We supply training benches to technical colleges, and several of them want a small robot arm on the bench for pick-and-place lessons.
Please design a desktop five-axis robot arm, the gripper counting as the fifth axis, that we can fit to our benches and support for years.

1. Volume is 1,000 a year, at a works cost below €280 complete.
2. It must reach at least 420 mm from its turning axis to the middle of the held object, and swing through at least 320°.
3. It must lift 0.5 kg, a 40 mm steel cube, at full reach. Lessons are repeated short lifts.
4. With the hand empty, each arm joint must turn 90° within 1.5 s.
5. The jaws must take blocks up to 80 mm wide and close fully on thin sheet. Their faces must stay parallel.
6. One arm must weigh less than 1.8 kg, because teachers carry several at once.
7. Our bench tops have M3 holes on a 150 mm square. The arm must line up with them.
8. Power comes from our standard 12 V adapter, 60 W.
9. The arm must know its joint positions at power-up without running to a stop. A stop command must cut power to every drive.
10. It is used indoors in dry classrooms. Learners must see how it works, and a display on the arm must be readable from a chair.
11. A college technician must be able to change any motor with hand tools, from a small stock of spares.
12. The hand must carry a small camera that faces the jaws, held by four M2 screws at 16 × 14 mm.

The maker is a sheet-metal and machining shop. There is no money for moulds or press dies, and assembly is by hand at a bench with a small press.

---

**What half a kilo asks of each joint**

1. I set the links at 169 mm from shoulder to elbow, 128 mm to the wrist and 132 mm to the middle of the jaws, with the shoulder 41 mm ahead of the turning axis. The reach is 41 + 169 + 128 + 132 = 470 mm.

2. The worst case is the arm held out level. The load pulls with 4.9 N:
   - Shoulder: 4.9 × 0.429 = 2.1 N m, plus about 1.3 for the arm's own weight, gives 3.4 N m.
   - Elbow: 4.9 × 0.260 = 1.3 N m, plus about 0.6, gives 1.9 N m.
   - Wrist: 4.9 × 0.132 = 0.65 N m, plus about 0.25, gives 0.9 N m.

**One servo for five joints**

3. A single type of bus servo drives everything, so a college stocks one motor. It gives 0.98 N m continuously and 2.9 N m at peak, turns at 270°/s, and has an absolute encoder on its output.

4. The shoulder needs more than one servo's peak. Two servos on one shaft would reach 5.8 N m, but they add a sixth motor and must be kept from fighting each other. Holding 3.4 N m, they would also draw 3.4 / 2.9 × 2.7 = 3.2 A, against 1.1 A through a 20:60 tooth belt drive, so I chose the belt. At 95% efficiency it gives 2.8 N m continuously and 8.3 N m at peak, at 90°/s. A 5:1 drive would give only 54°/s and miss the 1.5 s target.

5. The elbow servo rides in the forearm and drives directly. Moving it down to the turret would save at most 0.056 × 9.81 × 0.169 = 0.09 N m at the shoulder, and would need a second belt.

**Standing on the bench**

6. A free-standing arm would need ballast. The load lies 470 − 81 = 389 mm beyond the base's edge and tips it with 1.9 N m. Even with all its weight on the turning axis, the arm would have to weigh 1.9 / (9.81 × 0.081) = 2.4 kg. I bolt it down instead, through 3.5 mm holes on the 150 mm square. The base plate is four-pointed, so metal goes only under the drum and out to the screws.

7. The base servo hangs inside an 85 mm drum. It must not carry the turret: the tipping moment is about 3.8 N m, which would put 270 N across the disc's 14 mm screw circle. A 65 × 85 × 10 mm ball bearing takes it with about 50 N across its 75 mm ball circle. The servo disc has no centre screw and slides on its spline, so it passes on torque only.

8. The bearing's outer race stands in a bored seat. Four posts, 0.3 mm short, let the upper ring spring down on it, so the race sits without play at any tolerance. The same ring carries the controller on a tab sloped at 45°, which turns its display towards a seated learner. A full turn would leave the base's encoder in doubt at its ends, so a tooth in the ring's bore meets one on the turret's deck and stops the base after 341°. The controller keeps it to 340°.

**A belt that stays tight**

9. Two cheeks, 27 mm apart, carry the shoulder. They are 4.76 mm thick with a 1.5 mm inside corner at the foot. Plate this thick would not bear so tight a fold, so I cut them from extruded angle. Shoulder screws locate both on the turntable hub.

10. The large pulley's pitch radius is 19.1 mm. With 110 N set in each run, the return run stays taut up to 2 × 110 × 0.0191 = 4.2 N m, above the 3.4 N m needed. A roller on a sliding bracket sets this. The belt cannot pass the pulley flanges, so it goes on together with both pulleys.

11. The pivot shaft is 10 mm stainless steel in two flanged bearings. It is 0.7 mm shorter than the stack on it, so its end screws always clamp the inner races.

**Light links, leads inside**

12. The upper arm is one 4.76 mm plate. A fork round the elbow would be stiffer, but needs a second plate and an idler. I accept the single side and put a greased rubber ring behind the disc to damp its play.

13. The forearm is a 16 mm carbon tube, clamped between two folded servo brackets. Its 14 mm bore passes a crimped plug, 9.7 mm across corners, so the wrist lead runs inside.

14. The wrist yoke holds a driven disc on one side and an idler on the other, so the hand does not hang from the servo's output alone.

**Jaws that stay parallel**

15. Jaws fixed to geared cranks would turn with them through 92°. A 45 mm crank and an equal guide link form a parallelogram on each side, which keeps the faces parallel from 88 mm to closed. Equal gears make both sides move alike.

16. With the jaws nearly closed, each presses with 0.98 / (2 × 0.045) = 11 N continuously and 32 N at peak. With the cube held level at full reach, the current limit in point 18 leaves the gripper about 1.1 A. That gives roughly 1.1 / 2.7 × 2.9 = 1.2 N m, or 1.2 / (2 × 0.040) = 15 N a jaw, which needs a friction coefficient of 4.9 / (2 × 15) = 0.16. Bare metal gives only about 0.2, so the jaws have 1 mm rubber faces, stuck on flat pads: at about 0.5 they hold 2 × 15 × 0.5 = 15 N, three times the cube's weight.

17. Palm and links are stainless steel, nearly three times as stiff as aluminium, so they stay 1.5 to 1.9 mm thick. Each pivot has a thrust bearing and a lock nut to take up end play. The palm's front edge folds up to carry the camera. Upright, it would look out 30 mm above the fingers, and the cube's middle lies 56 mm ahead, so it leans forward by about asin(30 / 56) = 32° to face the jaws.

**Sixty watts for five motors**

18. Five stalled servos would draw 5 × 2.7 = 13.5 A, and the adapter gives 5 A. The controller limits them to 4.8 A together. A switch on the board cuts the whole servo bus on a stop command.

19. One chain of leads joins the servos. A loop from drum to turret is meant to follow the base's 340°, so no slip ring is needed; its slack and wear are to be tested.

**How each family is made**

- Base plate, rings, deck, upper arm, shim, eyelet plates, brackets, tube clamps, yoke, palm, links, fingers and jaw pads: laser-cut, then folded, milled or drilled where needed. At 1,000 a year this needs no dies. Holes near folds are drilled after folding.
- Drum: spun over one mandrel.
- Hub, shafts, posts, spacers and sleeves: turned.
- Cheeks: sawn from extruded angle and milled.
- Gears: turned and hobbed.
- Controller board: a four-layer circuit board, assembled by reflow. The bus header and the display's tail are soldered on afterwards.
- Bought: servos, bearings, pulleys, belt, tube, rubber sheet, display, leads and screws.

**Order of assembly**

1. Press the bearing on the hub, and screw the base servo's disc to the hub. Build the turntable, plug in the base servo's leads and close the drum.
2. Fit the left cheek, shoulder servo and both shafts.
3. Slide on the upper arm, belt and both pulleys together. Put in the loose tensioner, fit the right cheek, then draw the tensioner back and clamp it.
4. Build the forearm and the hand separately, and screw them on.
5. Fit the board and plug in the remaining leads.

**Check against the brief**

1. Cost: not costed. One servo type and work without dies serve it, but parts and hours have to be priced against €280 before release.
2. Reach and swing: met, 470 mm and 340°.
3. Lift: the torque is enough for short lifts only, and repeating them is not yet shown. Shoulder and elbow are above their continuous ratings, and the elbow at 66% of its peak. There it makes (1.9 / 0.98)² = 3.8 times its rated heat, so the rests between lifts have to be worked out. Heating over a lesson is to be tested, and so is the grip, which falls to about 15 N a jaw at full reach. A hold at full reach draws about 3.7 A, or up to 4.8 A with the grip, and the controller cuts the bus if the mean passes the plugs' 3 A.
4. Speed: the shoulder is slowest, at 90 / 90 = 1.0 s plus acceleration. To be tested.
5. Jaws: met, 88 mm to closed, parallel throughout.
6. Mass: estimated at 1.3 to 1.5 kg, which leaves 1.8 − 1.5 = 0.3 kg for the locking pins and all else still to be added. To be weighed.
7. Bench holes: met.
8. Power: to be tested. The 4.8 A limit leaves only 0.2 A, or 2.4 W, for the electronics, so their peaks or added accessories may need a lower servo limit.
9. Position: missed within 10° of either end of the shoulder's range. Its 120° is one encoder turn, and there the controller must ask which end it is at. The shoulder needs fixed stops that hold it to 110°, so that no reading has two meanings: which end gives up the 10°, and where stops can bear the drive's 8.3 N m, have to be worked out. The base's teeth keep it clear of this doubt; how they bear a hit at full speed is to be tested. Stop: met, but there are no brakes, so the arm can sink and the jaws can drop the cube. Shoulder, elbow and wrist need sprung locking pins that drop in when power is cut and hold over 3.4, 1.9 and 0.9 N m, as friction brakes that strong would take the arm past 1.8 kg. The jaws need a closing spring; mass, cost, current and the jolt of a stop at speed have to be worked out.
10. Open view: met, except for the base servo, which the drum hides. That stays open: the drum needs a window, unless the buyer can do without. Display: it faces a reader seated behind the arm, but its lit area is only 22.4 × 5.6 mm, so legibility is to be tested, with a larger panel if it fails. The joints have no dust seals.
11. Service: every motor comes out with hand tools. A new servo needs its bus number and zero set, and at the shoulder the belt's 110 N too; how a technician does this has to be worked out. Years of spares have to be agreed with the suppliers. The base and shoulder servos are slow to change, because the turntable or the turret must be opened.
12. Camera: the mount is met, with four 2.2 mm slots at 16 × 14 mm. It faces the jaws where they hold the cube; how much of them a camera sees is to be tested. A tall block 80 mm wide must be held toward the jaw tips, clear of the camera.

The belt's tight run carries about 110 + 3.4 / (2 × 0.0191) = 199 N in a full lift, so belt life is to be tested and the belt's rating checked, with a wider belt if it falls short. Above 4.2 N m the return run goes slack and the belt can jump teeth unseen by the encoder, so the controller must cap the shoulder's torque below that.

**Before a learner reaches under the arm**

The model that follows still lacks the locking pins, closing spring and shoulder stops. All three hold up release.

design.py (build123d, millimetres) builds the pieces and their assembly, and ends with product, the parts list, where each made piece names the folder of its shop programs. Its other words: bodies: what moves as one, the first standing still; joins: how the copies of a body hold; joints: a tree, each at 0 in the pose drawn; loops: pins that close a linkage; couples: gears, screws, belts and cables; cables: drawn only; order: each copy with the way it comes from, and how far; show: about six seconds of the product at work; stands: false if it is held, hung or bolted down; mounted: what a wall, door or bench holds; in_place: wound, tied or threaded where it sits; yearly: how many are made in a year; spec: the ratings, loads, sizes and flows of such a product; drives: what moves each axis; tools: tool points with their payload. Part 1 of 3:

FILE: design.py
"""Desktop robot arm with five bus servos: turntable, belt-driven shoulder, elbow, wrist and a linkage gripper."""
import math

from build123d import *


# ---- Stock and screw holes
PLATE, RING_SHEET, THICK, SHEET = 4.76, 2.28, 1.9, 1.52  # the shop's gauges for 5, 2, 2 and 1.5
BEND_R, BRACKET_R, SHIM_T = SHEET, THICK, SHEET
CLEAR_M2, CLEAR_M25, CLEAR_M3 = 2.2, 2.7, 3.2
CLOSE_M2, CLOSE_M3 = 2.1, 3.1  # where the screws locate a servo or a gear
WASHER_T, SPRING_WASHER_T = 0.5, 0.8
LEAD_IN = 0.3

# ---- Axes and pose
SHOULDER_Y, SHOULDER_Z = 41, 115
UPPER_L, FORE_L = 169, 128
ARM_X = 15.3
YAW, LEAN, FORE_PITCH, WRIST_PITCH, CRANK_ANGLE = -3.5, 10.3, -13, -60, -3

# ---- Bus servo (ST3215): output along +z, case along +x, origin on the axis halfway between the screw faces
SERVO_NOSE, SERVO_TAIL, SERVO_W, SERVO_FACE = 10.1, 35.1, 24.7, 16
SERVO_FRONT_HOLES = [(x, y) for x in (8.3, 29) for y in (10.25, -10.25)]
SERVO_BACK_HOLES = [(x, y) for x in (8.3, 32.75) for y in (10.25, -10.25)]
SERVO_WELL, SERVO_WELL_D = 13.4, 20.4
LABEL_FROM, LABEL_TO, LABEL_W = 12, 33, 14
SOCKETS, PLUG_L, PLUG_W, PLUG_H, PLUG_PITCH = [(14.1, 5), (14.1, -5)], 8.9, 3.9, 7, 2.5
PLUG_TOP, PLUG_GRIP = 17, 0.04
DISC_D, DISC_T, DISC_FACE, DISC_CIRCLE = 19.2, 4, 18.6, 7
DISC_HOLES = [(DISC_CIRCLE, 0), (0, DISC_CIRCLE), (-DISC_CIRCLE, 0), (0, -DISC_CIRCLE)]
DISC_HOLE_D, CENTRE_SCREW_ROOM = 20.4, 6.5
SPLINE_TOP = DISC_FACE - 1
DISC_CHAMFER = 0.5
PILOT_D, PILOT_H, COLLAR_D = DISC_D + 0.03, 1.3, 21.2  # a collar that centres a piece on the disc's rim
DAMPER_BORE, DAMPER_CORD = 17, 1.5  # runs outside the disc's tapped holes

# ---- Base
TIP, TIP_R, VALLEY, VALLEY_W = 75, 6.3, 46, 18
TABLE_SQUARES, TABLE_HOLE_D = (72, 85, 100, 120, 150), 3.5
TABLE_HOLES = [(sx * s / 2, sy * s / 2) for sx, sy in ((1, 1), (-1, 1), (-1, -1), (1, -1)) for s in TABLE_SQUARES]
DRUM_D, DRUM_H, DRUM_FLOOR_R, DRUM_FLANGE_R = 85, 39, 2, 1.5
DRUM_OPENING, DRUM_SCREW_R, CLINCH_D, SINK_D = 40, 32, 4.2, 6.8
GROMMET_Z, GROMMET_D, GROMMET_ANGLE = 12, 12, 195
RING_D, POST_CIRCLE, POST_D = 105, 46.5, 5
BEARING_BORE, BEARING_D, BEARING_W = 65, 85, 10  # 6813
BEARING_CORNER, BEARING_SEAT = 0.6, BEARING_D + 0.018  # middle of H7
RING_SEAT, RING_FLOOR, RING_BORE = 0.8, 2.2, 79
RING_STOCK, RING_LIP_D = 6.35, 87.6  # a lip at the plate's full thickness makes the seat 2.4 deep
RACE_NIP = 0.3  # by which the posts are short (0.08 to 0.37 in tolerance), so that the upper ring springs on the outer race with 450 N or more
POST_H = BEARING_W - RING_SEAT - RACE_NIP
RING_WELL_D, RING_CBORE_D, RING_CBORE_FLOOR = 32, 4.2, 1
DECK_D, DECK_CIRCLE = 69, 30
DECK_STOP_R, RING_STOP_R, STOP_W = 37.8, 36, 6  # a tooth on the deck and one in the upper ring's bore meet 170.5 degrees either way
HUB_FLANGE, HUB_WELL_D, HUB_FLOOR = 1, 51, 2.5
HUB_SEAT = BEARING_BORE + 0.018  # m5
TAB_W, TAB_Y, TAB_L, TAB_ANGLE, TAB_R = 73, 56.2, 37.5, 45, 2.5
WINDOW_W, WINDOW_Y, WINDOW_END = 44, 50, 29
DRUM_TOP = PLATE + DRUM_H
RING_TOP = DRUM_TOP + PLATE
BEARING_Z = RING_TOP - RING_SEAT
DECK_Z = BEARING_Z + BEARING_W
DECK_TOP = DECK_Z + RING_SHEET
HUB_Z = BEARING_Z - HUB_FLANGE
HUB_H = DECK_Z - HUB_Z
SPLINE_FLOAT = HUB_Z - (DRUM_TOP + DISC_FACE - SERVO_FACE)  # the base disc has no centre screw and slides on its spline, so only the 6813 carries the turret

# ---- Controller board: the Raspberry Pi Zero's outline and holes
BOARD_L, BOARD_W, BOARD_T, BOARD_R = 65, 30, 1.6, 3
BOARD_HOLES = [(x, y) for x in (-29, 29) for y in (11.5, -11.5)]
BOARD_DOWN, STANDOFF_H = 20.5, 5
DISPLAY_AT, DISPLAY_SIZE = (7, 8.7), (30, 11.5, 1.8)
DISPLAY_TAPE, DISPLAY_LEDGE, DISPLAY_LEDGE_Z = 0.5, 4.5, 1.2
TAIL_W, TAIL_T, TAIL_LANDS_X, TAIL_PINS, TAIL_PITCH = 9, 0.12, 12, 14, 0.62  # the flex tail folds under the glass to its lands
HEADER_AT, HEADER_PIN_HOLE = (-17, 11.4), 0.85
HEADER_FLOOR = 1.2

# ---- Turret
CHEEK_IN = 13.5
CHEEK_OUT = CHEEK_IN + PLATE
CHEEK_NOSE_R, CHEEK_REAR, CHEEK_TOP, CHEEK_CORNER = 16, -35, 110, 12
CHEEK_CHIN, CHEEK_FILLET, CHEEK_HEEL = (36.5, 76.5), 1.5, 5
FOOT_L, FOOT_X = 54, 35
FOOT_HOLES = [(24.5, 16), (24.5, -16)]
DOWEL_D, DOWEL_L, DOWEL_THREAD, DOWEL_PLAY = 4, 8, 7, 0.02  # the foot screws' shoulders dowel both cheeks to the hub
DOWEL_CLEAR = DOWEL_D + 0.3  # they pass freely through the deck
FOOT_SLOT, DOWEL_SEAT = DOWEL_D + DOWEL_PLAY, 1.5
FOOT_CORNER, FOOT_NOTCH = [(23, FOOT_L / 2), (FOOT_X, 6.5)], 5.5  # the feet pass inside the upper ring's tooth
DRIVE_Y, DRIVE_Z = -10.7, 88  # 58.3 from the shoulder axis: the belt goes on slack
DRIVE_WINDOW_D = COLLAR_D + 0.8
SPARE_HOLES, SPARE_D = [(-27, DRIVE_Z + 4), (-27, DRIVE_Z - 8)], 2.5
EYELET_HOLES = [(-28.5, -8), (-10, -26.5)]  # from the shoulder axis
EYELET_L, EYELET_W, EYELET_RISE = 32, 7, 1.5
PIVOT_BEARING = (10, 19, 5, 21, 1)  # F6800: bore, outside, width, flange, flange thickness
DRIVE_BEARING = (8, 16, 5, 18, 1.1)  # F688
PIVOT_SEAT, DRIVE_SEAT = PIVOT_BEARING[1] - 0.018, DRIVE_BEARING[1] - 0.014  # middle of N7
PIVOT_END = CHEEK_OUT + PIVOT_BEARING[4]
PIVOT_IN = PIVOT_END - PIVOT_BEARING[2]
PIVOT_D, PIVOT_PLAY, SPACER_D, SPACER_BORE = 10, 0.02, 12.4, 10.2
PIVOT_L, PIVOT_TAP = 37.8, 13  # shorter than the stack on it at every tolerance, so the end screws clamp the inner races
ARM_FACE = ARM_X - DISC_FACE - SHIM_T
ARM_BACK = ARM_FACE - PLATE

# ---- Belt drive: 2GT, 200 x 6
BELT_PITCH, BELT_W, BELT_BACK = 2, 6, 0.65
GROOVE_R, GROOVE_DEPTH, GROOVE_MOUTH = 0.555, 0.75, 1.45
SMALL_TEETH, LARGE_TEETH = 20, 60
SMALL_D, LARGE_D = (n * BELT_PITCH / math.pi - 0.5 for n in (SMALL_TEETH, LARGE_TEETH))
FLANGE_T, TEETH_W = 1, 7.3
TEETH_X = ARM_FACE + FLANGE_T
BELT_X = TEETH_X + TEETH_W / 2
PULLEY_FLANGE_D, PULLEY_RIM_D, PULLEY_HUB_D, PULLEY_L, PULLEY_CIRCLE = 41, 34, 22, 16, 14
PULLEY_W = TEETH_W + 2 * FLANGE_T
SPACER_L, PULLEY_SPACER_L = ARM_BACK + PIVOT_IN, PIVOT_IN - ARM_FACE - PULLEY_L
PULLEY_HOLES = [(PULLEY_CIRCLE, 0), (0, PULLEY_CIRCLE), (-PULLEY_CIRCLE, 0), (0, -PULLEY_CIRCLE)]
SMALL_L, SMALL_HUB_D, SMALL_FLANGE = 16, 16, 1.4
SMALL_X = TEETH_X - SMALL_FLANGE
SET_SCREW_Z, SET_SCREW_ANGLES = 12.4, (0, -90)
SHAFT_X = -CHEEK_OUT + DISC_FACE - SERVO_FACE
SHAFT_L, SHAFT_D, SHAFT_FLANGE, SHAFT_BOSS_D = 36, 8, 2.5, 16
SHAFT_FIT = SHAFT_D - 0.01  # g6: the right cheek slides on and off with its F688
SHAFT_BOSS_L = SMALL_X - SHAFT_X
SCALLOP_D, SCALLOP_AT = 8, 8.15
SHAFT_RECESS_D, SHAFT_RECESS = 6.2, 2.7
FLAT_W, FLAT_DEPTH = 5, 0.5

# ---- Belt tensioner: a roller under the return run, on a bracket that slides along the deck
# It is set for 110 N in each run, which keeps the return run taut up to 4.2 N m at the shoulder; its travel gives a path of 200.7 to 202.5.
ROLLER_Y, ROLLER_Z, ROLLER_TRAVEL = 9, 86, 8
ROLLER_ENTRY = 9  # the loose bracket goes in this far forward, where the roller passes under the slack belt
ROLLER_BORE, ROLLER_D, ROLLER_W, ROLLER_WASHER_T = 5, 14, 7, 1  # 30/5
TENSIONER_X, TENSIONER_R, TENSIONER_CLINCH_D = BELT_X + ROLLER_W / 2 + ROLLER_WASHER_T, 7.5, 6.4
TENSIONER_SCREWS, TENSIONER_FOOT, TENSIONER_EDGE = [(-8.8, 1), (-8.8, 9)], (-7.5, 17.5), -13

# ---- Upper arm: x forward, y from the shoulder to the elbow
ARM_ROOT_R, ARM_HEAD, ARM_HEAD_R = 19.5, (2.6, 177), 12.2
ARM_FRONT = [(32.3, 10.5, 30), (6, 155, 15)]
ARM_REAR = [(-22.5, 148, 20), (-9, 25, 35)]
ARM_SLOT, ARM_SLOT_W = [(15.2, 16), (19.5, 20)], 2.5
ARM_EYE = (9.4, 183.3)

# ---- Forearm: y from the elbow to the wrist, z up
TUBE_D, TUBE_WALL, TUBE_FROM, TUBE_L, TUBE_Z = 16, 1, 17.2, 69, 4
CLAMP_W, CLAMP_H, CAP_H, CLAMP_GAP, CLAMP_SCREW = 30, 10, 11, 0.4, 11.5
CLAMP_T, CLAMP_Y = 9.53, (22.2, 81.3)  # each clamp reaches in between its bracket's walls; 500 N a screw stops the tube rocking and stresses the cap to 110 MPa
ROOF = TUBE_Z + CLAMP_H
WALL_TOP = ROOF - BRACKET_R
ROOF_HALF = SERVO_FACE - BRACKET_R
ELBOW_TAIL, ELBOW_FOLD, ELBOW_NOSE = -47, (-41, 24.5), 27
WRIST_TAIL, WRIST_FOLD, WRIST_NOSE = 76.5, (80.5, 102.5), 104
EAR, WALL_ARC = 7.8, 10.5

# ---- Hand: y from the wrist to the jaws, z toward the servo
YOKE_W, YOKE_L, YOKE_OPENING = 24, 24, 8
YOKE_PLAY = 0.1  # the idler disc slides on its boss, and takes up this and the fold's scatter
YOKE_LEGS = {-1: DISC_FACE, 1: DISC_FACE + YOKE_PLAY}
YOKE_HOLES = [(sx * DISC_CIRCLE / math.sqrt(2), sz * DISC_CIRCLE / math.sqrt(2)) for sx in (1, -1) for sz in (1, -1)]
PALM_TOP = -9.5
PALM_Z = PALM_TOP - SHEET
PALM_HEEL_W, PALM_HEEL_TOP, PALM_TAB_W, PALM_TAB_Y, PALM_TAB_TOP = 38, 11, 24, 76, 35
CAMERA_LEAN = 32  # the tab leans forward about its bend, so that the camera faces the jaws
PALM_SPARE = [(13.3, 30.5), (-13.3, 30.5), (0, 62), (0, 68)]
MODULE, TEETH, BACKLASH = 1, 22, 0.1
MESH = MODULE * TEETH
CRANK_X, CRANK_Y = MESH / 2, 67.5
GUIDE_X, GUIDE_Y = CRANK_X + MESH, CRANK_Y - MESH
LINK_L, LINK_W, CRANK_DISC_D = 45, 11, 18.8
THRUST_BORE, THRUST_D, THRUST_T, RACE_T = 5, 11, 4.5, 1.4  # F5-11M
# A flanged sleeve is pressed into the upper link of each pivot. It ends inside the lower link, so the lock nut takes up the end play.
SLEEVE_D, SLEEVE_PRESS_D, SLEEVE_BORE, SLEEVE_L, SLEEVE_PRESS_L = 4.97, 5.03, 3.1, 7.3, 1.4
SLEEVE_FLANGE_D, SLEEVE_FLANGE_T, END_PLAY = 7, 0.5, 0.01
CRANK_Z = PALM_Z - THRUST_T - THICK
GUIDE_Z = PALM_TOP + THRUST_T
GEAR_T, GEAR_BORE, GEAR_CBORE_D, GEAR_CBORE = 5, 8, 4, 1.9
GEAR_HOLES = YOKE_HOLES
PINION_H, PINION_HUB = 11, 1  # its washers pass 0.7 under the crank gear
PINION_ANGLE = CRANK_ANGLE - 360 / TEETH
JAW_FACE, JAW_FROM, JAW_TIP, JAW_BACK = -CRANK_X, 8, 41, (1.5, 13)
JAW_HOLES = [(-4, 12), (-7.1, 29)]
RUBBER_T, RUBBER_L = 1, 32
SPUR = -22
WORK_W = 40  # a steel cube of 0.5 kg
GRIP_L = round(CRANK_Y + math.sqrt(LINK_L ** 2 - (WORK_W / 2 + RUBBER_T) ** 2) + (JAW_FROM + JAW_TIP) / 2)  # wrist to the middle of the pads that hold it
WIRE_D = 1.4

FLIP = Rot(180, 0, 0)
UP = (Align.CENTER, Align.CENTER, Align.MIN)
DOWN = (Align.CENTER, Align.CENTER, Align.MAX)


def polar(radius, angle, centre=(0, 0)):
    return (centre[0] + radius * math.cos(math.radians(angle)), centre[1] + radius * math.sin(math.radians(angle)))


def touch(point, centre, radius, way):
    """Where a line from the point touches the circle; way 1 or -1 picks the side."""
    dx, dy = point[0] - centre[0], point[1] - centre[1]
    return polar(radius, math.degrees(math.atan2(dy, dx) + way * math.acos(radius / math.hypot(dx, dy))), centre)


POSTS = [polar(POST_CIRCLE, 45 + 90 * k) for k in range(4)]
DRUM_SCREWS = [polar(DRUM_SCREW_R, 45 + 90 * k) for k in range(4)]
DECK_SCREWS = [polar(DECK_CIRCLE, 90 * k) for k in range(4)]
FOOT_SCREWS = [(s * x, y) for s in (-1, 1) for x, y in FOOT_HOLES]
BASE_SERVO_HOLES = [(-y, x) for x, y in SERVO_FRONT_HOLES]
SHOULDER_SERVO_HOLES = [(DRIVE_Y + x, DRIVE_Z + y) for x, y in SERVO_FRONT_HOLES]
CHEEK_TAPS = [(SHOULDER_Y + y, SHOULDER_Z + z) for y, z in EYELET_HOLES]
ELBOW_DISC_HOLES = [(x, UPPER_L + y) for x, y in DISC_HOLES]
ELBOW_LEFT, ELBOW_RIGHT = ([(-x, y) for x, y in holes if y > 0] for holes in (SERVO_FRONT_HOLES, SERVO_BACK_HOLES))
WRIST_LEFT, WRIST_RIGHT = ([(FORE_L - x, y) for x, y in holes[2:]] for holes in (SERVO_FRONT_HOLES, SERVO_BACK_HOLES))
PALM_SERVO_HOLES = [(x - CRANK_X, GUIDE_Y + y) for x, y in SERVO_FRONT_HOLES]


# ---------------------------------------------------------------- Shared outlines
def rounded(corners):
    """A polygon whose corners (x, y, radius) are rounded."""
    with BuildSketch() as s:
        Polygon(*[c[:2] for c in corners], align=None)
        for x, y, *radius in corners:
            if radius:
                fillet(s.vertices().sort_by_distance((x, y, 0))[0], radius[0])
    return s.sketch


def both_sides(half):
    """The right half of an outline, continued by its mirror image."""
    return half + [(-c[0], *c[1:]) for c in reversed(half)]


def circles(points, diameter):
    with BuildSketch() as s:
        with Locations(*points):
            Circle(diameter / 2)
    return s.sketch


def wrapped(a, ra, b, rb):
    """Two circles and what lies between their outer tangents."""
    way = math.degrees(math.atan2(b[1] - a[1], b[0] - a[0]))
    spread = math.degrees(math.acos((ra - rb) / math.dist(a, b)))
    with BuildSketch() as s:
        Polygon(polar(ra, way - spread, a), polar(rb, way - spread, b), polar(rb, way + spread, b), polar(ra, way + spread, a), align=None)
        add(circles([a], 2 * ra))
        add(circles([b], 2 * rb))
    return s.sketch


def servo_window(diameter=DISC_HOLE_D):
    """Room for the servo's disc and its raised label."""
    with BuildSketch() as s:
        Circle(diameter / 2)
        with Locations((LABEL_TO / 2 + 0.5, 0)):
            RectangleRounded(LABEL_TO + 1, LABEL_W + 0.8, 2)
    return s.sketch


def section(profile):
    """A turned piece's half section, (radius, z), standing in the XZ plane."""
    with BuildSketch(Plane.XZ) as s:
        add(rounded(profile))
    return s.sketch


def fold(origin, along, outward, length, thickness, radius, angle=90):
    """A bend that starts at origin, the middle of its inner edge, and curls toward outward x along."""
    plane = Plane(origin, x_dir=along, z_dir=outward)
    with BuildPart() as p:
        with BuildSketch(plane):
            Rectangle(length, thickness, align=(Align.CENTER, Align.MAX))
        revolve(axis=Axis(plane.origin + plane.y_dir * radius, -plane.x_dir), revolution_arc=angle)
    return p.part


def pulley_teeth(diameter, teeth):
    """2GT grooves: a round bottom, and flanks that flare to the mouth."""
    centre = (diameter / 2 - GROOVE_DEPTH + GROOVE_R, 0)
    lips = [(diameter / 2 + 0.02, s * GROOVE_MOUTH / 2) for s in (1, -1)]
    with BuildSketch() as groove:
        Polygon(lips[1], lips[0], touch(lips[0], centre, GROOVE_R, 1), touch(lips[1], centre, GROOVE_R, -1), align=None)
        add(circles([centre], 2 * GROOVE_R))
    with BuildSketch() as s:
        Circle(diameter / 2)
        with PolarLocations(0, teeth):
            add(groove.sketch, mode=Mode.SUBTRACT)
    return s.sketch


def belt_runs(offset):
    """Where the belt's three free runs start and end, offset from the pulleys' tips, and each wheel's centre and radius. The roller lies outside the loop."""
    wheels = [((DRIVE_Y, DRIVE_Z), SMALL_D / 2 + offset), ((ROLLER_Y, ROLLER_Z), offset - BELT_BACK - ROLLER_D / 2), ((SHOULDER_Y, SHOULDER_Z), LARGE_D / 2 + offset)]
    runs = []
    for (a, ra), (b, rb) in zip(wheels, wheels[1:] + wheels[:1]):
        outward = math.degrees(math.atan2(b[1] - a[1], b[0] - a[0]) - math.acos((ra - rb) / math.dist(a, b)))
        runs.append((polar(ra, outward, a), polar(rb, outward, b), outward))
    return runs, wheels


def belt_loop(offset):
    runs, wheels = belt_runs(offset)
    with BuildSketch() as s:
        with BuildLine():
            for k, ((start, end, outward), (centre, radius)) in enumerate(zip(runs, wheels)):
                _, arrival, before = runs[k - 1]
                wrap = (outward - before) % 360 if radius > 0 else -((before - outward) % 360)
                ThreePointArc(arrival, polar(radius, before + wrap / 2, centre), start)
                Line(start, end)
        make_face()
    return s.sketch


def gear_teeth():
    """Involute teeth of 20 degrees, one of them on +x."""
    pitch, pressure = MESH / 2, math.radians(20)
    base, tip, root = pitch * math.cos(pressure), pitch + MODULE, pitch - 1.25 * MODULE
    involute = lambda a: math.tan(a) - a
    half = lambda r: math.degrees((math.pi * MODULE - BACKLASH * 2) / (4 * pitch) + involute(pressure) - involute(math.acos(min(base / r, 1))))
    radii = [base + (tip - base) * k / 4 for k in range(5)]
    with BuildSketch() as s:
        with BuildLine():
            for k in range(TEETH):
                at, step = 360 * k / TEETH, 360 / TEETH
                Line(polar(root, at - half(root)), polar(base, at - half(base)))
                Spline(*[polar(r, at - half(r)) for r in radii])
                ThreePointArc(polar(tip, at - half(tip)), polar(tip, at), polar(tip, at + half(tip)))
                Spline(*[polar(r, at + half(r)) for r in reversed(radii)])
                Line(polar(base, at + half(base)), polar(root, at + half(root)))
                ThreePointArc(polar(root, at + half(root)), polar(root, at + step / 2), polar(root, at + step - half(root)))
        make_face()
    return s.sketch


def spline_teeth():
    """The servo's 25-tooth output spline."""
    return rounded([polar(2.95 if k % 2 else 2.7, 7.2 * k) for k in range(50)])


# ---------------------------------------------------------------- Base
def make_base_plate():
    corners = []
    for k in range(4):
        tip = (TIP, TIP)
        first, last = (VALLEY, VALLEY_W / 2), (VALLEY_W / 2, VALLEY)
        for x, y, *radius in ((*first, 12), touch(first, tip, TIP_R, 1), touch(last, tip, TIP_R, -1), (*last, 12)):
            corners.append((*polar(math.hypot(x, y), math.degrees(math.atan2(y, x)) + 90 * k), *radius))
    with BuildPart() as p:
        with BuildSketch():
            add(rounded(corners))
            with GridLocations(2 * TIP, 2 * TIP, 2, 2):
                Circle(TIP_R)
            add(circles(TABLE_HOLES, TABLE_HOLE_D), mode=Mode.SUBTRACT)
        extrude(amount=PLATE)
        with Locations(*[Pos(x, y) * FLIP for x, y in DRUM_SCREWS]):
            CounterSinkHole(CLEAR_M3 / 2, SINK_D / 2, counter_sink_angle=90)
    return p.part


CABLE_HOLE = Rot(0, 0, GROMMET_ANGLE) * Pos((DRUM_D - SHEET) / 2, 0, GROMMET_Z) * Rot(0, 90, 0)


def make_drum():
    r, under = DRUM_D / 2, DRUM_H - SHEET
    with BuildPart() as p:
        revolve(section([(DRUM_OPENING / 2, 0), (r, 0, DRUM_FLOOR_R + SHEET), (r, under, DRUM_FLANGE_R), (RING_D / 2, under), (RING_D / 2, DRUM_H),
                         (r - SHEET, DRUM_H, DRUM_FLANGE_R + SHEET), (r - SHEET, SHEET, DRUM_FLOOR_R), (DRUM_OPENING / 2, SHEET)]), Axis.Z)
        extrude(circles(POSTS, CLEAR_M25), DRUM_H, mode=Mode.SUBTRACT)
        extrude(circles(DRUM_SCREWS, CLINCH_D), SHEET, mode=Mode.SUBTRACT)
        with Locations(CABLE_HOLE):
            Cylinder(GROMMET_D / 2, 4 * SHEET, mode=Mode.SUBTRACT)
    return p.part


def make_lower_ring():
    with BuildPart() as p:
        # Seat of the 6813's outer race with its lead-in, and relief for the hub
        revolve(section([(0, 0), (RING_D / 2, 0), (RING_D / 2, PLATE), (RING_LIP_D / 2, PLATE), (RING_LIP_D / 2, RING_STOCK), (BEARING_SEAT / 2 + LEAD_IN, RING_STOCK),
                         (BEARING_SEAT / 2, RING_STOCK - LEAD_IN), (BEARING_SEAT / 2, PLATE - RING_SEAT), (RING_BORE / 2, PLATE - RING_SEAT), (RING_BORE / 2, RING_FLOOR),
                         (RING_WELL_D / 2, RING_FLOOR), (RING_WELL_D / 2, RING_CBORE_FLOOR), (0, RING_CBORE_FLOOR)]), Axis.Z)
        with BuildSketch():
            add(servo_window(), rotation=90)
            add(circles(POSTS, CLEAR_M25))
            add(circles(BASE_SERVO_HOLES, CLOSE_M2))
        extrude(amount=PLATE, mode=Mode.SUBTRACT)
        with Locations(*[(x, y, RING_CBORE_FLOOR) for x, y in BASE_SERVO_HOLES[2:]]):
            Cylinder(RING_CBORE_D / 2, PLATE, align=UP, mode=Mode.SUBTRACT)
    return p.part


def make_ring_post():
    with BuildPart() as p:
        Cylinder(POST_D / 2, POST_H, align=UP)
        Hole(2.5 / 2)
    return p.part


TAB = Pos(0, -TAB_Y, -TAB_R) * Rot(TAB_ANGLE, 0, 0) * Pos(0, 0, TAB_R)  # underside of the board tab, where its bend ends
TAB_HOLES = [(x, y - BOARD_DOWN) for x, y in BOARD_HOLES]


def make_upper_ring():
    side_w = (TAB_W - WINDOW_W) / 2
    with BuildPart() as p:
        with BuildSketch() as ring:
            Circle(RING_D / 2)
            Rectangle(TAB_W, TAB_Y, align=(Align.CENTER, Align.MAX))
            fillet([v for v in ring.vertices() if -TAB_Y + 1 < v.Y < -1], 8)
            Circle(RING_BORE / 2, mode=Mode.SUBTRACT)
            with Locations((-RING_STOP_R, 0)):  # stop tooth
                Rectangle(5, STOP_W, align=(Align.MAX, Align.CENTER))
            with Locations((0, -WINDOW_Y)):
                RectangleRounded(WINDOW_W, TAB_L, 3, align=(Align.CENTER, Align.MAX), mode=Mode.SUBTRACT)
            with PolarLocations(RING_BORE / 2, 2, 90):  # zero marks
                RegularPolygon(2, 3, mode=Mode.SUBTRACT)
            add(circles(POSTS, CLEAR_M25), mode=Mode.SUBTRACT)
        extrude(amount=RING_SHEET)
        for s in (1, -1):
            add(fold((s * (TAB_W - side_w) / 2, -TAB_Y, 0), (-1, 0, 0), (0, -1, 0), side_w, RING_SHEET, TAB_R, TAB_ANGLE))
        with BuildSketch(Plane(TAB)):
            add(rounded(both_sides([(TAB_W / 2, -TAB_L, 4), (TAB_W / 2, 0), (WINDOW_W / 2, 0), (WINDOW_W / 2, -WINDOW_END, 3)])))
            add(circles(TAB_HOLES, CLEAR_M25), mode=Mode.SUBTRACT)
        extrude(amount=RING_SHEET)
    return p.part


HUB_OUTSIDE = [(COLLAR_D / 2, -PILOT_H), (COLLAR_D / 2, 0), (DECK_D / 2, 0), (DECK_D / 2, HUB_FLANGE),
               (HUB_SEAT / 2, HUB_FLANGE), (HUB_SEAT / 2, HUB_H - LEAD_IN), (HUB_SEAT / 2 - LEAD_IN, HUB_H)]
PILOT = [(PILOT_D / 2, 0), (PILOT_D / 2, -PILOT_H)]
HUB_TAP, HUB_DRILL = 7, 9


def make_turntable_hub():
    with BuildPart() as p:
        revolve(section([(CENTRE_SCREW_ROOM / 2, 0), *PILOT, *HUB_OUTSIDE, (HUB_WELL_D / 2, HUB_H), (HUB_WELL_D / 2, HUB_FLOOR), (CENTRE_SCREW_ROOM / 2, HUB_FLOOR)]), Axis.Z)
        extrude(circles(DISC_HOLES, CLEAR_M3), HUB_FLOOR, mode=Mode.SUBTRACT)
        with Locations(*[(x, y, HUB_H) for x, y in DECK_SCREWS]):
            Cylinder(2.5 / 2, HUB_TAP, align=DOWN, mode=Mode.SUBTRACT)
            Cylinder(2.05 / 2, HUB_DRILL, align=DOWN, mode=Mode.SUBTRACT)
        with Locations(*[(x, y, HUB_H) for x, y in FOOT_SCREWS]):
            CounterBoreHole(3 / 2, DOWEL_D / 2, DOWEL_SEAT)
    return p.part


def make_deck():
    with BuildPart() as p:
        with BuildSketch():
            Circle(DECK_D / 2)
            Rectangle(DECK_STOP_R, STOP_W, align=(Align.MIN, Align.CENTER))  # stop tooth
            with PolarLocations(DECK_D / 2, 2, 90):  # zero marks
                RegularPolygon(1.2, 3, rotation=180, mode=Mode.SUBTRACT)
            add(circles(DECK_SCREWS, CLEAR_M25), mode=Mode.SUBTRACT)
            add(circles(FOOT_SCREWS, DOWEL_CLEAR), mode=Mode.SUBTRACT)
            add(circles(TENSIONER_SCREWS, CLINCH_D), mode=Mode.SUBTRACT)
        extrude(amount=RING_SHEET)
    return p.part


def make_controller_board():
    with BuildPart() as p:
        with BuildSketch():
            RectangleRounded(BOARD_L, BOARD_W, BOARD_R)
            add(circles(BOARD_HOLES, CLEAR_M25), mode=Mode.SUBTRACT)
            with Locations(HEADER_AT), GridLocations(PLUG_PITCH, 0, 3, 1):
                Circle(HEADER_PIN_HOLE / 2, mode=Mode.SUBTRACT)
        extrude(amount=BOARD_T)
    return p.part


# ---------------------------------------------------------------- Turret
def cheek_section():
    """The extruded angle that both cheeks are cut from, as (x, z) of the right one."""
    top, foot = SHOULDER_Z + CHEEK_NOSE_R + 1, DECK_TOP + PLATE
    return rounded([(CHEEK_IN, DECK_TOP, CHEEK_HEEL), (FOOT_X, DECK_TOP), (FOOT_X, foot), (CHEEK_OUT, foot, CHEEK_FILLET), (CHEEK_OUT, top), (CHEEK_IN, top)])


def cheek_outline():
    """A cheek from the side, as (y, z)."""
    pivot, knee, neck = (SHOULDER_Y, SHOULDER_Z), (0, CHEEK_TOP), DECK_TOP + PLATE + CHEEK_FILLET
    with BuildSketch() as s:
        add(rounded([(-FOOT_L / 2, DECK_TOP), (FOOT_L / 2, DECK_TOP), (FOOT_L / 2, neck, 10), (*CHEEK_CHIN, 10), touch(CHEEK_CHIN, pivot, CHEEK_NOSE_R, 1),
                     touch(knee, pivot, CHEEK_NOSE_R, -1), (*knee, 8), (CHEEK_REAR + CHEEK_CORNER, CHEEK_TOP, 3), (CHEEK_REAR, CHEEK_TOP - CHEEK_CORNER, 3),
                     (CHEEK_REAR, neck + 8, 3), (-FOOT_L / 2, neck, 10)]))
        add(circles([pivot], 2 * CHEEK_NOSE_R))
    return s.sketch


def foot_waste():
    """What is cut from the right cheek's foot, as (x, y): two corners, two screw slots and room for a deck screw."""
    beyond = FOOT_X + 4
    (ax, ay), (bx, by) = FOOT_CORNER
    with BuildSketch() as s:
        for way in (1, -1):
            Polygon((ax, way * ay), (bx, way * by), (beyond, way * by), (beyond, way * (ay + 4)), (ax, way * (ay + 4)), align=None)
        for x, y in FOOT_HOLES:
            add(wrapped((x, y), FOOT_SLOT / 2, (beyond, y), FOOT_SLOT / 2))
        add(wrapped((DECK_CIRCLE, 0), FOOT_NOTCH / 2, (beyond, 0), FOOT_NOTCH / 2))
    return s.sketch


def cheek_blank():  # an extruded angle for a tight fold, which this plate would not bear
    with BuildPart() as p:
        with BuildSketch(Plane.XZ):
            add(cheek_section())
        extrude(amount=2 * SHOULDER_Y, both=True)
        extrude(Plane.YZ * cheek_outline(), FOOT_X, mode=Mode.INTERSECT)
        extrude(Plane.XY.offset(DECK_TOP) * foot_waste(), PLATE, mode=Mode.SUBTRACT)
        extrude(Plane.YZ * circles([(SHOULDER_Y, SHOULDER_Z)], PIVOT_SEAT), CHEEK_OUT, mode=Mode.SUBTRACT)  # F6800 seat
        chamfer([e for e in p.edges().filter_by(GeomType.CIRCLE) if abs(e.radius - PIVOT_SEAT / 2) < 0.01 and e.center().X > CHEEK_IN + 1], LEAD_IN)
        extrude(Plane.YZ * circles(CHEEK_TAPS, 2.5), CHEEK_OUT, mode=Mode.SUBTRACT)
    return p.part


def make_right_cheek():
    with BuildPart() as p:
        add(cheek_blank())
        extrude(Plane.YZ * circles([(DRIVE_Y, DRIVE_Z)], DRIVE_SEAT), CHEEK_OUT, mode=Mode.SUBTRACT)  # F688 seat
        chamfer([e for e in p.edges().filter_by(GeomType.CIRCLE) if abs(e.radius - DRIVE_SEAT / 2) < 0.01 and e.center().X < CHEEK_IN + 1], LEAD_IN)
    return p.part


def make_left_cheek():
    with BuildPart() as p:
        add(cheek_blank())
        with BuildSketch(Plane.YZ):
            with Locations((DRIVE_Y, DRIVE_Z)):
                add(servo_window(DRIVE_WINDOW_D))
            add(circles(SHOULDER_SERVO_HOLES, CLOSE_M2))
            add(circles(SPARE_HOLES, SPARE_D))
        extrude(amount=CHEEK_OUT, mode=Mode.SUBTRACT)
        mirror(about=Plane.YZ, mode=Mode.REPLACE)
    return p.part


def make_eyelet_plate():
    eye = EYELET_L - EYELET_W / 2
    with BuildPart() as p:
        with BuildSketch():
            for hole in EYELET_HOLES:  # the two legs
                add(wrapped((0, 0), 14, hole, 4))
            add(wrapped((0, EYELET_RISE), EYELET_W / 2, (eye, EYELET_RISE), EYELET_W / 2))
            add(wrapped((eye - 6, EYELET_RISE), 1.25, (eye, EYELET_RISE), 1.25), mode=Mode.SUBTRACT)
            Circle(SPACER_D / 2 + 1.3, mode=Mode.SUBTRACT)
            add(circles(EYELET_HOLES, CLEAR_M25), mode=Mode.SUBTRACT)
        extrude(amount=SHEET)
    return p.part


SHAFT_OUTSIDE = [(COLLAR_D / 2, -PILOT_H), (COLLAR_D / 2, SHAFT_FLANGE), (SHAFT_BOSS_D / 2, SHAFT_FLANGE), (SHAFT_BOSS_D / 2, SHAFT_BOSS_L), (SHAFT_FIT / 2, SHAFT_BOSS_L),
                 (SHAFT_FIT / 2, SHAFT_L - 0.5), (SHAFT_FIT / 2 - 0.5, SHAFT_L)]
FLAT_Z, FLAT_ANGLE = SHAFT_BOSS_L + SET_SCREW_Z, 135


def make_drive_shaft():
    with BuildPart() as p:
        revolve(section([(0, SHAFT_RECESS), (SHAFT_RECESS_D / 2, SHAFT_RECESS), (SHAFT_RECESS_D / 2, 0), *PILOT, *SHAFT_OUTSIDE, (0, SHAFT_L)]), Axis.Z)
        with BuildSketch(Plane.XY.offset(SHAFT_FLANGE)):
            with PolarLocations(SCALLOP_AT, 4):
                Circle(SCALLOP_D / 2)
        extrude(amount=SHAFT_BOSS_L - SHAFT_FLANGE, mode=Mode.SUBTRACT)
        extrude(circles(DISC_HOLES, CLEAR_M3), SHAFT_FLANGE, mode=Mode.SUBTRACT)
        with Locations(*[Rot(0, 0, FLAT_ANGLE + a) * Pos(SHAFT_D / 2, 0, FLAT_Z) for a in SET_SCREW_ANGLES]):  # flats for the set screws
            Box(2 * FLAT_DEPTH, SHAFT_D, FLAT_W, mode=Mode.SUBTRACT)
    return p.part


def make_tensioner_bracket():
    (rear, front), heel, rise = TENSIONER_FOOT, TENSIONER_X - TAB_R, DECK_TOP + RING_SHEET + TAB_R
    (x, first), (_, last) = TENSIONER_SCREWS
    axle = (ROLLER_Y, ROLLER_Z)
    with BuildPart() as p:
        with BuildSketch(Plane.XY.offset(DECK_TOP)):
            add(rounded([(heel, rear), (heel, front), (TENSIONER_EDGE, front, 2), (TENSIONER_EDGE, rear, 2)]))
            add(wrapped((x, first - ROLLER_TRAVEL / 2), CLEAR_M3 / 2, (x, last + ROLLER_TRAVEL / 2), CLEAR_M3 / 2), mode=Mode.SUBTRACT)
        extrude(amount=RING_SHEET)
        add(fold((heel, (rear + front) / 2, DECK_TOP + RING_SHEET), (0, 1, 0), (1, 0, 0), front - rear, RING_SHEET, TAB_R))
        with BuildSketch(Plane.YZ.offset(TENSIONER_X)):
            knees = [(front, rise + 5), (rear, rise + 5)]
            add(rounded([(rear, rise), (front, rise), knees[0], touch(knees[0], axle, TENSIONER_R, 1), touch(knees[1], axle, TENSIONER_R, -1), knees[1]]))
            add(circles([axle], 2 * TENSIONER_R))
            add(circles([axle], TENSIONER_CLINCH_D), mode=Mode.SUBTRACT)
        extrude(amount=RING_SHEET)
    return p.part


def make_pivot_shaft():
    with BuildPart() as p:
        Cylinder((PIVOT_D - PIVOT_PLAY) / 2, PIVOT_L, align=UP)
        chamfer(p.edges().filter_by(GeomType.CIRCLE), LEAD_IN)
        Hole(5 / 2)
        with Locations(Pos(0, 0, PIVOT_L), FLIP):
            Cylinder(6 / 2, PIVOT_TAP, align=DOWN, mode=Mode.SUBTRACT)
    return p.part


def spacer(length):
    with BuildPart() as p:
        Cylinder(SPACER_D / 2, length, align=UP)
        Hole(SPACER_BORE / 2)
    return p.part


def make_pivot_spacer():
    return spacer(SPACER_L)


def make_pulley_spacer():
    return spacer(PULLEY_SPACER_L)


# ---------------------------------------------------------------- Upper arm and forearm
def make_upper_arm():
    with BuildPart() as p:
        with BuildSketch():
            add(rounded([touch(ARM_FRONT[0], (0, 0), ARM_ROOT_R, -1), *ARM_FRONT, touch(ARM_FRONT[1], ARM_HEAD, ARM_HEAD_R, 1),
                         touch(ARM_REAR[0], ARM_HEAD, ARM_HEAD_R, -1), *ARM_REAR, touch(ARM_REAR[1], (0, 0), ARM_ROOT_R, 1)]))
            Circle(ARM_ROOT_R)
            add(circles([ARM_HEAD], 2 * ARM_HEAD_R))
            Circle(PIVOT_D / 2, mode=Mode.SUBTRACT)
            add(circles(PULLEY_HOLES + ELBOW_DISC_HOLES, CLEAR_M3), mode=Mode.SUBTRACT)
            add(circles([(0, UPPER_L)], CENTRE_SCREW_ROOM), mode=Mode.SUBTRACT)
            add(circles([ARM_EYE], SPARE_D), mode=Mode.SUBTRACT)
            add(wrapped(ARM_SLOT[0], ARM_SLOT_W / 2, ARM_SLOT[1], ARM_SLOT_W / 2), mode=Mode.SUBTRACT)
        extrude(amount=PLATE)
    return p.part


def make_elbow_shim():
    with BuildPart() as p:
        with BuildSketch():
            Circle(DISC_D / 2 + 0.4)
            Circle(CENTRE_SCREW_ROOM / 2, mode=Mode.SUBTRACT)
            add(circles(DISC_HOLES, CLEAR_M3), mode=Mode.SUBTRACT)
        extrude(amount=SHIM_T)
    return p.part


def channel(roof, span, left, right):
    """A servo bracket: the roof, with a wall folded down on each side over the span."""
    with BuildPart() as p:
        extrude(Plane.XY.offset(ROOF) * roof, THICK)
        for s, wall in ((-1, left), (1, right)):
            add(fold((s * ROOF_HALF, sum(span) / 2, ROOF), (0, -s, 0), (s, 0, 0), span[1] - span[0], THICK, BRACKET_R))
            extrude(Plane.YZ.offset(s * SERVO_FACE) * wall, THICK, dir=(s, 0, 0))
    return p.part


def clamp_holes(y):
    return [(-CLAMP_SCREW, y), (CLAMP_SCREW, y)]


def elbow_wall(edge, holes):
    with BuildSketch() as s:
        add(rounded([(ELBOW_FOLD[0], WALL_TOP), (-SERVO_TAIL - 0.4, EAR - 0.3, 1), *edge, (0, EAR - 0.3), (0, -EAR), (20, -EAR, 2), (20, 9), (ELBOW_FOLD[1], WALL_TOP)]))
        Circle(WALL_ARC, mode=Mode.SUBTRACT)
        add(wrapped((0, 0), 1, (16.5, 0), 1), mode=Mode.SUBTRACT)  # zero mark
        add(circles(holes, CLEAR_M2), mode=Mode.SUBTRACT)
    return s.sketch


def make_elbow_bracket():
    with BuildSketch() as roof:
        add(rounded(both_sides([(9, ELBOW_TAIL, 3), (ROOF_HALF, ELBOW_FOLD[0]), (ROOF_HALF, ELBOW_NOSE, 2)])))
        with Locations((0, -40), (0, 13)):
            RectangleRounded(15, 6, 1, mode=Mode.SUBTRACT)
        add(circles(clamp_holes(CLAMP_Y[0]), CLEAR_M3), mode=Mode.SUBTRACT)
    over_cap_and_plugs = [(-30.4, EAR - 0.3), (-30.4, 9.2), (-16.5, 9.2), (-16.5, 9.8), (-11.7, 9.8), (-11.7, EAR - 0.3)]
    with BuildPart() as p:
        add(channel(roof.sketch, ELBOW_FOLD, elbow_wall([], ELBOW_LEFT), elbow_wall(over_cap_and_plugs, ELBOW_RIGHT)))
    return p.part


def wrist_wall(ear_end, holes):
    low, notch = -SERVO_W / 2 - 0.5, LABEL_W / 2 + 0.4
    with BuildSketch() as s:
        add(rounded([(WRIST_FOLD[0], WALL_TOP), (82.5, 10), (82.5, -8, 2), (87, low, 2), (ear_end, low, 1.5), (ear_end, -notch), (93.5, -notch, 0.8), (93.5, notch, 0.8),
                     (ear_end, notch), *([(ear_end, 9.6), (WRIST_FOLD[1], 9.6)] if ear_end < WRIST_FOLD[1] else []), (WRIST_FOLD[1], WALL_TOP)]))
        add(circles(holes, CLEAR_M2), mode=Mode.SUBTRACT)
    return s.sketch


def make_wrist_bracket():
    with BuildSketch() as roof:
        add(rounded(both_sides([(ROOF_HALF, WRIST_TAIL, 2), (ROOF_HALF, WRIST_NOSE, 1)])))
        with Locations((0, 87.5)):
            RectangleRounded(15, 6, 1, mode=Mode.SUBTRACT)
        add(circles(clamp_holes(CLAMP_Y[1]), CLEAR_M3), mode=Mode.SUBTRACT)
    with BuildPart() as p:
        add(channel(roof.sketch, WRIST_FOLD, wrist_wall(WRIST_FOLD[1], WRIST_LEFT), wrist_wall(97.7, WRIST_RIGHT)))
    return p.part


def clamp_half(height, hole):
    """Half of a clamp for 16 mm tube, the tube's axis on z."""
    with BuildPart() as p:
        with BuildSketch():
            add(rounded(both_sides([(CLAMP_W / 2, CLAMP_GAP / 2), (CLAMP_W / 2, height, 1.5)])))
            Circle(TUBE_D / 2, mode=Mode.SUBTRACT)
        extrude(amount=CLAMP_T)
        extrude(Plane.XZ * circles(clamp_holes(CLAMP_T / 2), hole), -height, mode=Mode.SUBTRACT)
    return p.part


def make_clamp_saddle():
    return clamp_half(CLAMP_H, 3)


def make_clamp_cap():
    return clamp_half(CAP_H, CLEAR_M3)

# ---------------------------------------------------------------- Hand
def make_wrist_yoke():
    back, half = YOKE_L - SHEET, YOKE_W / 2
    with BuildSketch() as leg:
        add(rounded([(back - BEND_R, -half), (back - BEND_R, half), (-5, half, 3), (-half, 5, 3), (-half, -5, 3), (-5, -half, 3)]))
        Circle(YOKE_OPENING / 2, mode=Mode.SUBTRACT)
        add(circles(DISC_HOLES, CLEAR_M3), mode=Mode.SUBTRACT)
    with BuildPart() as p:
        with BuildSketch(Plane.XZ.offset(-YOKE_L)):
            with Locations((YOKE_PLAY / 2, 0)):
                Rectangle(sum(YOKE_LEGS.values()) - 2 * BEND_R, YOKE_W)
            Circle(YOKE_OPENING / 2, mode=Mode.SUBTRACT)
            add(circles(YOKE_HOLES, CLEAR_M3), mode=Mode.SUBTRACT)
        extrude(amount=SHEET)
        for s, inside in YOKE_LEGS.items():
            add(fold((s * (inside - BEND_R), back, 0), (0, 0, s), (s, 0, 0), YOKE_W, SHEET, BEND_R))
            extrude(Plane.YZ.offset(s * inside) * leg.sketch, SHEET, dir=(s, 0, 0))
    return p.part


def make_palm_plate():
    heel, toe, rise = YOKE_L + SHEET + BEND_R, PALM_TAB_Y - SHEET - BEND_R, PALM_TOP + BEND_R
    rear, front, boss = (PALM_HEEL_W / 2 + 2, heel), (PALM_TAB_W / 2 + 2, toe), (GUIDE_X, GUIDE_Y)
    with BuildPart() as p:
        with BuildSketch(Plane.XY.offset(PALM_Z)):
            add(rounded(both_sides([rear, touch(rear, boss, LINK_W / 2, 1), touch(front, boss, LINK_W / 2, -1), front])))
            add(circles(both_sides([boss]), LINK_W))
            with Locations((-CRANK_X, GUIDE_Y)):
                add(servo_window(), mode=Mode.SUBTRACT)
            add(circles(both_sides([boss, (CRANK_X, CRANK_Y)]), THRUST_BORE), mode=Mode.SUBTRACT)
            add(circles(PALM_SERVO_HOLES, CLOSE_M2), mode=Mode.SUBTRACT)
            add(circles(PALM_SPARE, CLEAR_M2), mode=Mode.SUBTRACT)
        extrude(amount=SHEET)
        add(fold((0, heel, PALM_TOP), (1, 0, 0), (0, -1, 0), PALM_HEEL_W, SHEET, BEND_R))
        with BuildSketch(Plane.XZ.offset(-YOKE_L - SHEET)):
            add(rounded(both_sides([(PALM_HEEL_W / 2, rise), (PALM_HEEL_W / 2, -3), (9, PALM_HEEL_TOP, 3)])))
            add(circles(YOKE_HOLES, CLINCH_D), mode=Mode.SUBTRACT)
        extrude(amount=SHEET)
        add(fold((0, toe, PALM_TOP), (-1, 0, 0), (0, 1, 0), PALM_TAB_W, SHEET, BEND_R, 90 - CAMERA_LEAN))
        lean = Pos(0, toe, rise) * Rot(-CAMERA_LEAN, 0, 0) * Pos(0, -toe, -rise)
        with BuildSketch(Plane(lean * Plane.XZ.offset(-PALM_TAB_Y).location)):  # camera tab
            add(rounded(both_sides([(PALM_TAB_W / 2, rise), (PALM_TAB_W / 2, PALM_TAB_TOP, 2.5)])))
            with Locations((0, 20)):
                RectangleRounded(8, 22, 2, mode=Mode.SUBTRACT)
                with GridLocations(16, 14, 2, 2):
                    SlotOverall(8, CLEAR_M2, rotation=90, mode=Mode.SUBTRACT)
        extrude(amount=SHEET)
    return p.part


def make_crank():
    with BuildPart() as p:
        with BuildSketch():
            add(wrapped((0, 0), LINK_W / 2, (LINK_L, 0), LINK_W / 2))
            Circle(CRANK_DISC_D / 2)
            add(circles([(0, 0), (LINK_L, 0)], THRUST_BORE), mode=Mode.SUBTRACT)
            add(circles(GEAR_HOLES, 2), mode=Mode.SUBTRACT)
        extrude(amount=THICK)
    return p.part


def make_guide_link():
    with BuildPart() as p:
        with BuildSketch():
            add(wrapped((0, 0), LINK_W / 2, (LINK_L, 0), LINK_W / 2))
            add(circles([(0, 0), (LINK_L, 0)], THRUST_BORE), mode=Mode.SUBTRACT)
        extrude(amount=SHEET)
    return p.part


def make_finger():
    edge = LINK_W / math.sqrt(2)  # where the slanted arm's edges cross x = 0
    with BuildPart() as p:
        with BuildSketch():
            add(rounded([(JAW_FACE, JAW_TIP, 0.8), (JAW_FACE, SPUR - 0.5, 0.5), (JAW_FACE + 2.5, SPUR - 0.5, 0.5), (-2.5, 2.5 - edge, 3.5), polar(LINK_W / 2, 225, (MESH, -MESH)),
                         polar(LINK_W / 2, 45, (MESH, -MESH)), (3.8, edge - 3.8, 6), JAW_BACK, (JAW_FACE + 2.7, JAW_TIP, 1)]))
            add(circles([(MESH, -MESH)], LINK_W))
            add(circles([(0, 0), (MESH, -MESH)], THRUST_BORE), mode=Mode.SUBTRACT)
            add(circles(JAW_HOLES, CLEAR_M3), mode=Mode.SUBTRACT)
        extrude(amount=SHEET)
    return p.part


def jaw_pad(hole):
    with BuildPart() as p:
        with BuildSketch():
            add(rounded([(JAW_FACE, JAW_TIP, 0.8), (JAW_FACE, JAW_FROM), (-2.5, JAW_FROM, 1), (*JAW_BACK, 1), (JAW_FACE + 2.7, JAW_TIP, 1)]))
            add(circles(JAW_HOLES, hole), mode=Mode.SUBTRACT)
        extrude(amount=PLATE)
    return p.part


def make_upper_jaw_pad():
    return jaw_pad(CLEAR_M3)


def make_lower_jaw_pad():
    return jaw_pad(3)


SLEEVE_OUTSIDE = [(SLEEVE_FLANGE_D / 2, -SLEEVE_FLANGE_T), (SLEEVE_FLANGE_D / 2, 0), (SLEEVE_PRESS_D / 2, 0), (SLEEVE_PRESS_D / 2, SLEEVE_PRESS_L - 0.2), (SLEEVE_D / 2, SLEEVE_PRESS_L),
                  (SLEEVE_D / 2, SLEEVE_L - LEAD_IN), (SLEEVE_D / 2 - LEAD_IN / 2, SLEEVE_L)]


def make_link_sleeve():
    with BuildPart() as p:
        revolve(section([(SLEEVE_BORE / 2, -SLEEVE_FLANGE_T), *SLEEVE_OUTSIDE, (SLEEVE_BORE / 2, SLEEVE_L)]), Axis.Z)
    return p.part


def make_crank_gear():
    with BuildPart() as p:
        extrude(gear_teeth(), GEAR_T)
        Hole(GEAR_BORE / 2)
        with Locations(*[(x, y, GEAR_T) for x, y in GEAR_HOLES]):
            CounterBoreHole(CLOSE_M2 / 2, GEAR_CBORE_D / 2, GEAR_CBORE)
    return p.part


def make_pinion():
    with BuildPart() as p:
        Cylinder(DISC_D / 2, PINION_HUB, align=UP)
        extrude(Plane.XY.offset(PINION_HUB) * gear_teeth(), PINION_H - PINION_HUB)
        extrude(circles([(0, 0)], GEAR_BORE), PINION_H, mode=Mode.SUBTRACT)
        extrude(circles(GEAR_HOLES, CLOSE_M3), PINION_H, mode=Mode.SUBTRACT)
    return p.part


# ---------------------------------------------------------------- Bought units
def make_servo_case():
    half = SERVO_W / 2
    outline = rounded([(-SERVO_NOSE, -half, 3), (SERVO_TAIL, -half, 2), (SERVO_TAIL, half, 2), (-SERVO_NOSE, half, 3)])
    with BuildPart() as p:
        extrude(outline, SERVO_FACE, both=True)
        chamfer(p.edges().filter_by(Axis.Z, reverse=True), 0.5)
        for z in (7.5, -5):  # seams of the three case sections
            with BuildSketch(Plane.XY.offset(z)):
                add(outline)
                add(rounded([(0.25 - SERVO_NOSE, 0.25 - half, 3), (SERVO_TAIL - 0.25, 0.25 - half, 2), (SERVO_TAIL - 0.25, half - 0.25, 2), (0.25 - SERVO_NOSE, half - 0.25, 3)]), mode=Mode.SUBTRACT)
            extrude(amount=0.3, mode=Mode.SUBTRACT)
        with BuildSketch(Plane.XY.offset(SERVO_FACE)):  # raised label
            with Locations(((LABEL_FROM + LABEL_TO) / 2, 0)):
                RectangleRounded(LABEL_TO - LABEL_FROM, LABEL_W, 1.5)
        extrude(amount=1.1)
        for rise, middle, length, width in ((0, 23.5, 13, 17.8), (2.2, 24.3, 10.2, 16.4)):  # motor cap, with a ramp toward the sockets
            with BuildSketch(Plane.XY.offset(-SERVO_FACE - rise)):
                with Locations((middle, 0)):
                    RectangleRounded(length, width, 0.8)
        loft()
        with Locations((24.5, 0, -SERVO_FACE - 2.2)):
            Box(6, 12.5, 0.4, mode=Mode.SUBTRACT)
            Cylinder(1.2, 0.2, align=UP)
        well = wrapped((0, 0), SERVO_WELL_D / 2, (-2, 0), SERVO_WELL_D / 2 - 0.8)
        for s in (1, -1):
            extrude(Plane.XY.offset(s * SERVO_WELL) * well, s * 3, mode=Mode.SUBTRACT)
        with Locations((0, 0, -SERVO_WELL)):  # idler boss
            Cylinder(3, DISC_FACE - SERVO_WELL - 0.2, align=DOWN)
            Cylinder(1.25, DISC_FACE - SERVO_WELL, align=DOWN, mode=Mode.SUBTRACT)
        with Locations((0, 0, -DISC_FACE)):  # step in the boss's end
            Cylinder(2.2, 1.4, mode=Mode.SUBTRACT)
        with Locations((-SERVO_NOSE, 0, -SERVO_WELL)):  # zero mark
            Box(8, 2, 2, mode=Mode.SUBTRACT)
        revolve(section([(0, 4.95), (4.55, 4.95), (4.55, 8.05), (3.03, 8.05), (3.03, SERVO_WELL), (0, SERVO_WELL)]), Axis.Z, mode=Mode.SUBTRACT)
        with Locations(*[(x, y, PLUG_H - PLUG_TOP) for x, y in SOCKETS]):
            Box(PLUG_W - PLUG_GRIP, PLUG_L, PLUG_H, align=DOWN, mode=Mode.SUBTRACT)
        extrude(Plane.XY.offset(SERVO_FACE) * circles(SERVO_FRONT_HOLES, 1.6), -6, mode=Mode.SUBTRACT)
        extrude(Plane.XY.offset(-SERVO_FACE) * circles(SERVO_BACK_HOLES, 1.6), 6, mode=Mode.SUBTRACT)
    return p.part


def make_servo_output():
    with BuildPart() as p:
        revolve(section([(0, 5), (4.5, 5), (4.5, 8), (3, 8), (3, DISC_FACE - DISC_T), (0, DISC_FACE - DISC_T)]), Axis.Z)
        extrude(Plane.XY.offset(DISC_FACE - DISC_T) * spline_teeth(), DISC_T - 1)
        with Locations((0, 0, SPLINE_TOP)):
            Cylinder(1.5, 7, align=DOWN, mode=Mode.SUBTRACT)
    return p.part


def make_disc(splined):
    """Aluminium servo disc, its outer face on z = 0: four M3 on a circle of 14."""
    with BuildPart() as p:
        Cylinder(DISC_D / 2, DISC_T, align=DOWN)
        chamfer(p.edges().sort_by(Axis.Z)[-1], DISC_CHAMFER)
        extrude(circles(DISC_HOLES, 3), -DISC_T, mode=Mode.SUBTRACT)
        Hole(CLEAR_M3 / 2 if splined else 3.04)
        if splined:
            extrude(Plane.XY.offset(-DISC_T) * spline_teeth(), DISC_T - 1, mode=Mode.SUBTRACT)
    return p.part


def make_o_ring():
    with BuildPart() as p:
        Torus((DAMPER_BORE + DAMPER_CORD) / 2, DAMPER_CORD / 2)
    return p.part


def ball_row(shoulder, width, play=0.0):
    # A bearing's balls as one ring, half their radius deep in the inner race
    radius = 0.18 * width
    return Pos(0, 0, width / 2) * Torus((shoulder + radius) / 2, radius + play, mode=Mode.PRIVATE)


def make_inner_ring(bore, shoulder, width, corner=LEAD_IN):
    with BuildPart() as p:
        revolve(section([(bore / 2, 0, corner), (shoulder / 2, 0), (shoulder / 2, width), (bore / 2, width, corner)]), Axis.Z)
        add(ball_row(shoulder, width, 0.04), mode=Mode.SUBTRACT)
    return p.part


def make_outer_ring(shoulder, land, outside, width, flange_d=0, flange_t=0, corner=LEAD_IN):
    """Outer race with the balls and both shields, which lie 0.4 under its faces and have a rolled bead; a flange lies at z = 0."""
    gap, bead = shoulder / 2 + 0.04, land / 2 - 0.2 * (land - shoulder)
    shield = [(gap, 0.4), (bead, 0.4), (bead, 0.15), (land / 2 - 0.15, 0.15), (land / 2 - 0.15, 0.4), (land / 2, 0.4), (land / 2, 0)]
    foot = [(flange_d / 2, 0), (flange_d / 2, flange_t), (outside / 2, flange_t)] if flange_d else [(outside / 2, 0, corner)]
    with BuildPart() as p:
        revolve(section([*shield, *foot, (outside / 2, width, corner), *[(r, width - z) for r, z in reversed(shield)]]), Axis.Z)
        add(ball_row(shoulder, width))
    return p.part


def make_thrust_ring(bore, outside, thickness):
    with BuildPart() as p:
        Cylinder(outside / 2, thickness, align=UP)
        Hole(bore / 2)
    return p.part


def make_small_pulley():
    with BuildPart() as p:
        Cylinder(SMALL_HUB_D / 2, SMALL_FLANGE, align=UP)
        extrude(Plane.XY.offset(SMALL_FLANGE) * pulley_teeth(SMALL_D, SMALL_TEETH), TEETH_W)
        with Locations((0, 0, SMALL_L)):
            Cylinder(SMALL_HUB_D / 2, SMALL_L - SMALL_FLANGE - TEETH_W, align=DOWN)
        extrude(circles([(0, 0)], SHAFT_D + 0.02), SMALL_L, mode=Mode.SUBTRACT)
        chamfer([e for e in p.edges().filter_by(GeomType.CIRCLE) if abs(e.radius - SHAFT_D / 2) < 0.02], LEAD_IN)
        for angle in SET_SCREW_ANGLES:
            with Locations(Pos(0, 0, SET_SCREW_Z) * Rot(0, 0, angle) * Rot(0, 90, 0)):
                Cylinder(1.5, SMALL_HUB_D / 2, align=UP, mode=Mode.SUBTRACT)
    return p.part


def make_large_pulley():
    """Both flanges are staked on the rims of the toothed body."""
    with BuildPart() as p:
        extrude(Plane.XY.offset(FLANGE_T) * pulley_teeth(LARGE_D, LARGE_TEETH), TEETH_W)
        Cylinder(PULLEY_RIM_D / 2, PULLEY_W, align=UP)
        Cylinder(PULLEY_HUB_D / 2, PULLEY_L, align=UP)
        for z, way in ((FLANGE_T, -1), (FLANGE_T + TEETH_W, 1)):
            extrude(Plane.XY.offset(z) * circles([(0, 0)], PULLEY_FLANGE_D), way * 0.7 * FLANGE_T)
        extrude(circles([(0, 0)], PIVOT_D), PULLEY_L, mode=Mode.SUBTRACT)
        chamfer([e for e in p.edges().filter_by(GeomType.CIRCLE) if abs(e.radius - PIVOT_D / 2) < 0.01], LEAD_IN)
        extrude(circles(PULLEY_HOLES, 3), PULLEY_W, mode=Mode.SUBTRACT)
    return p.part
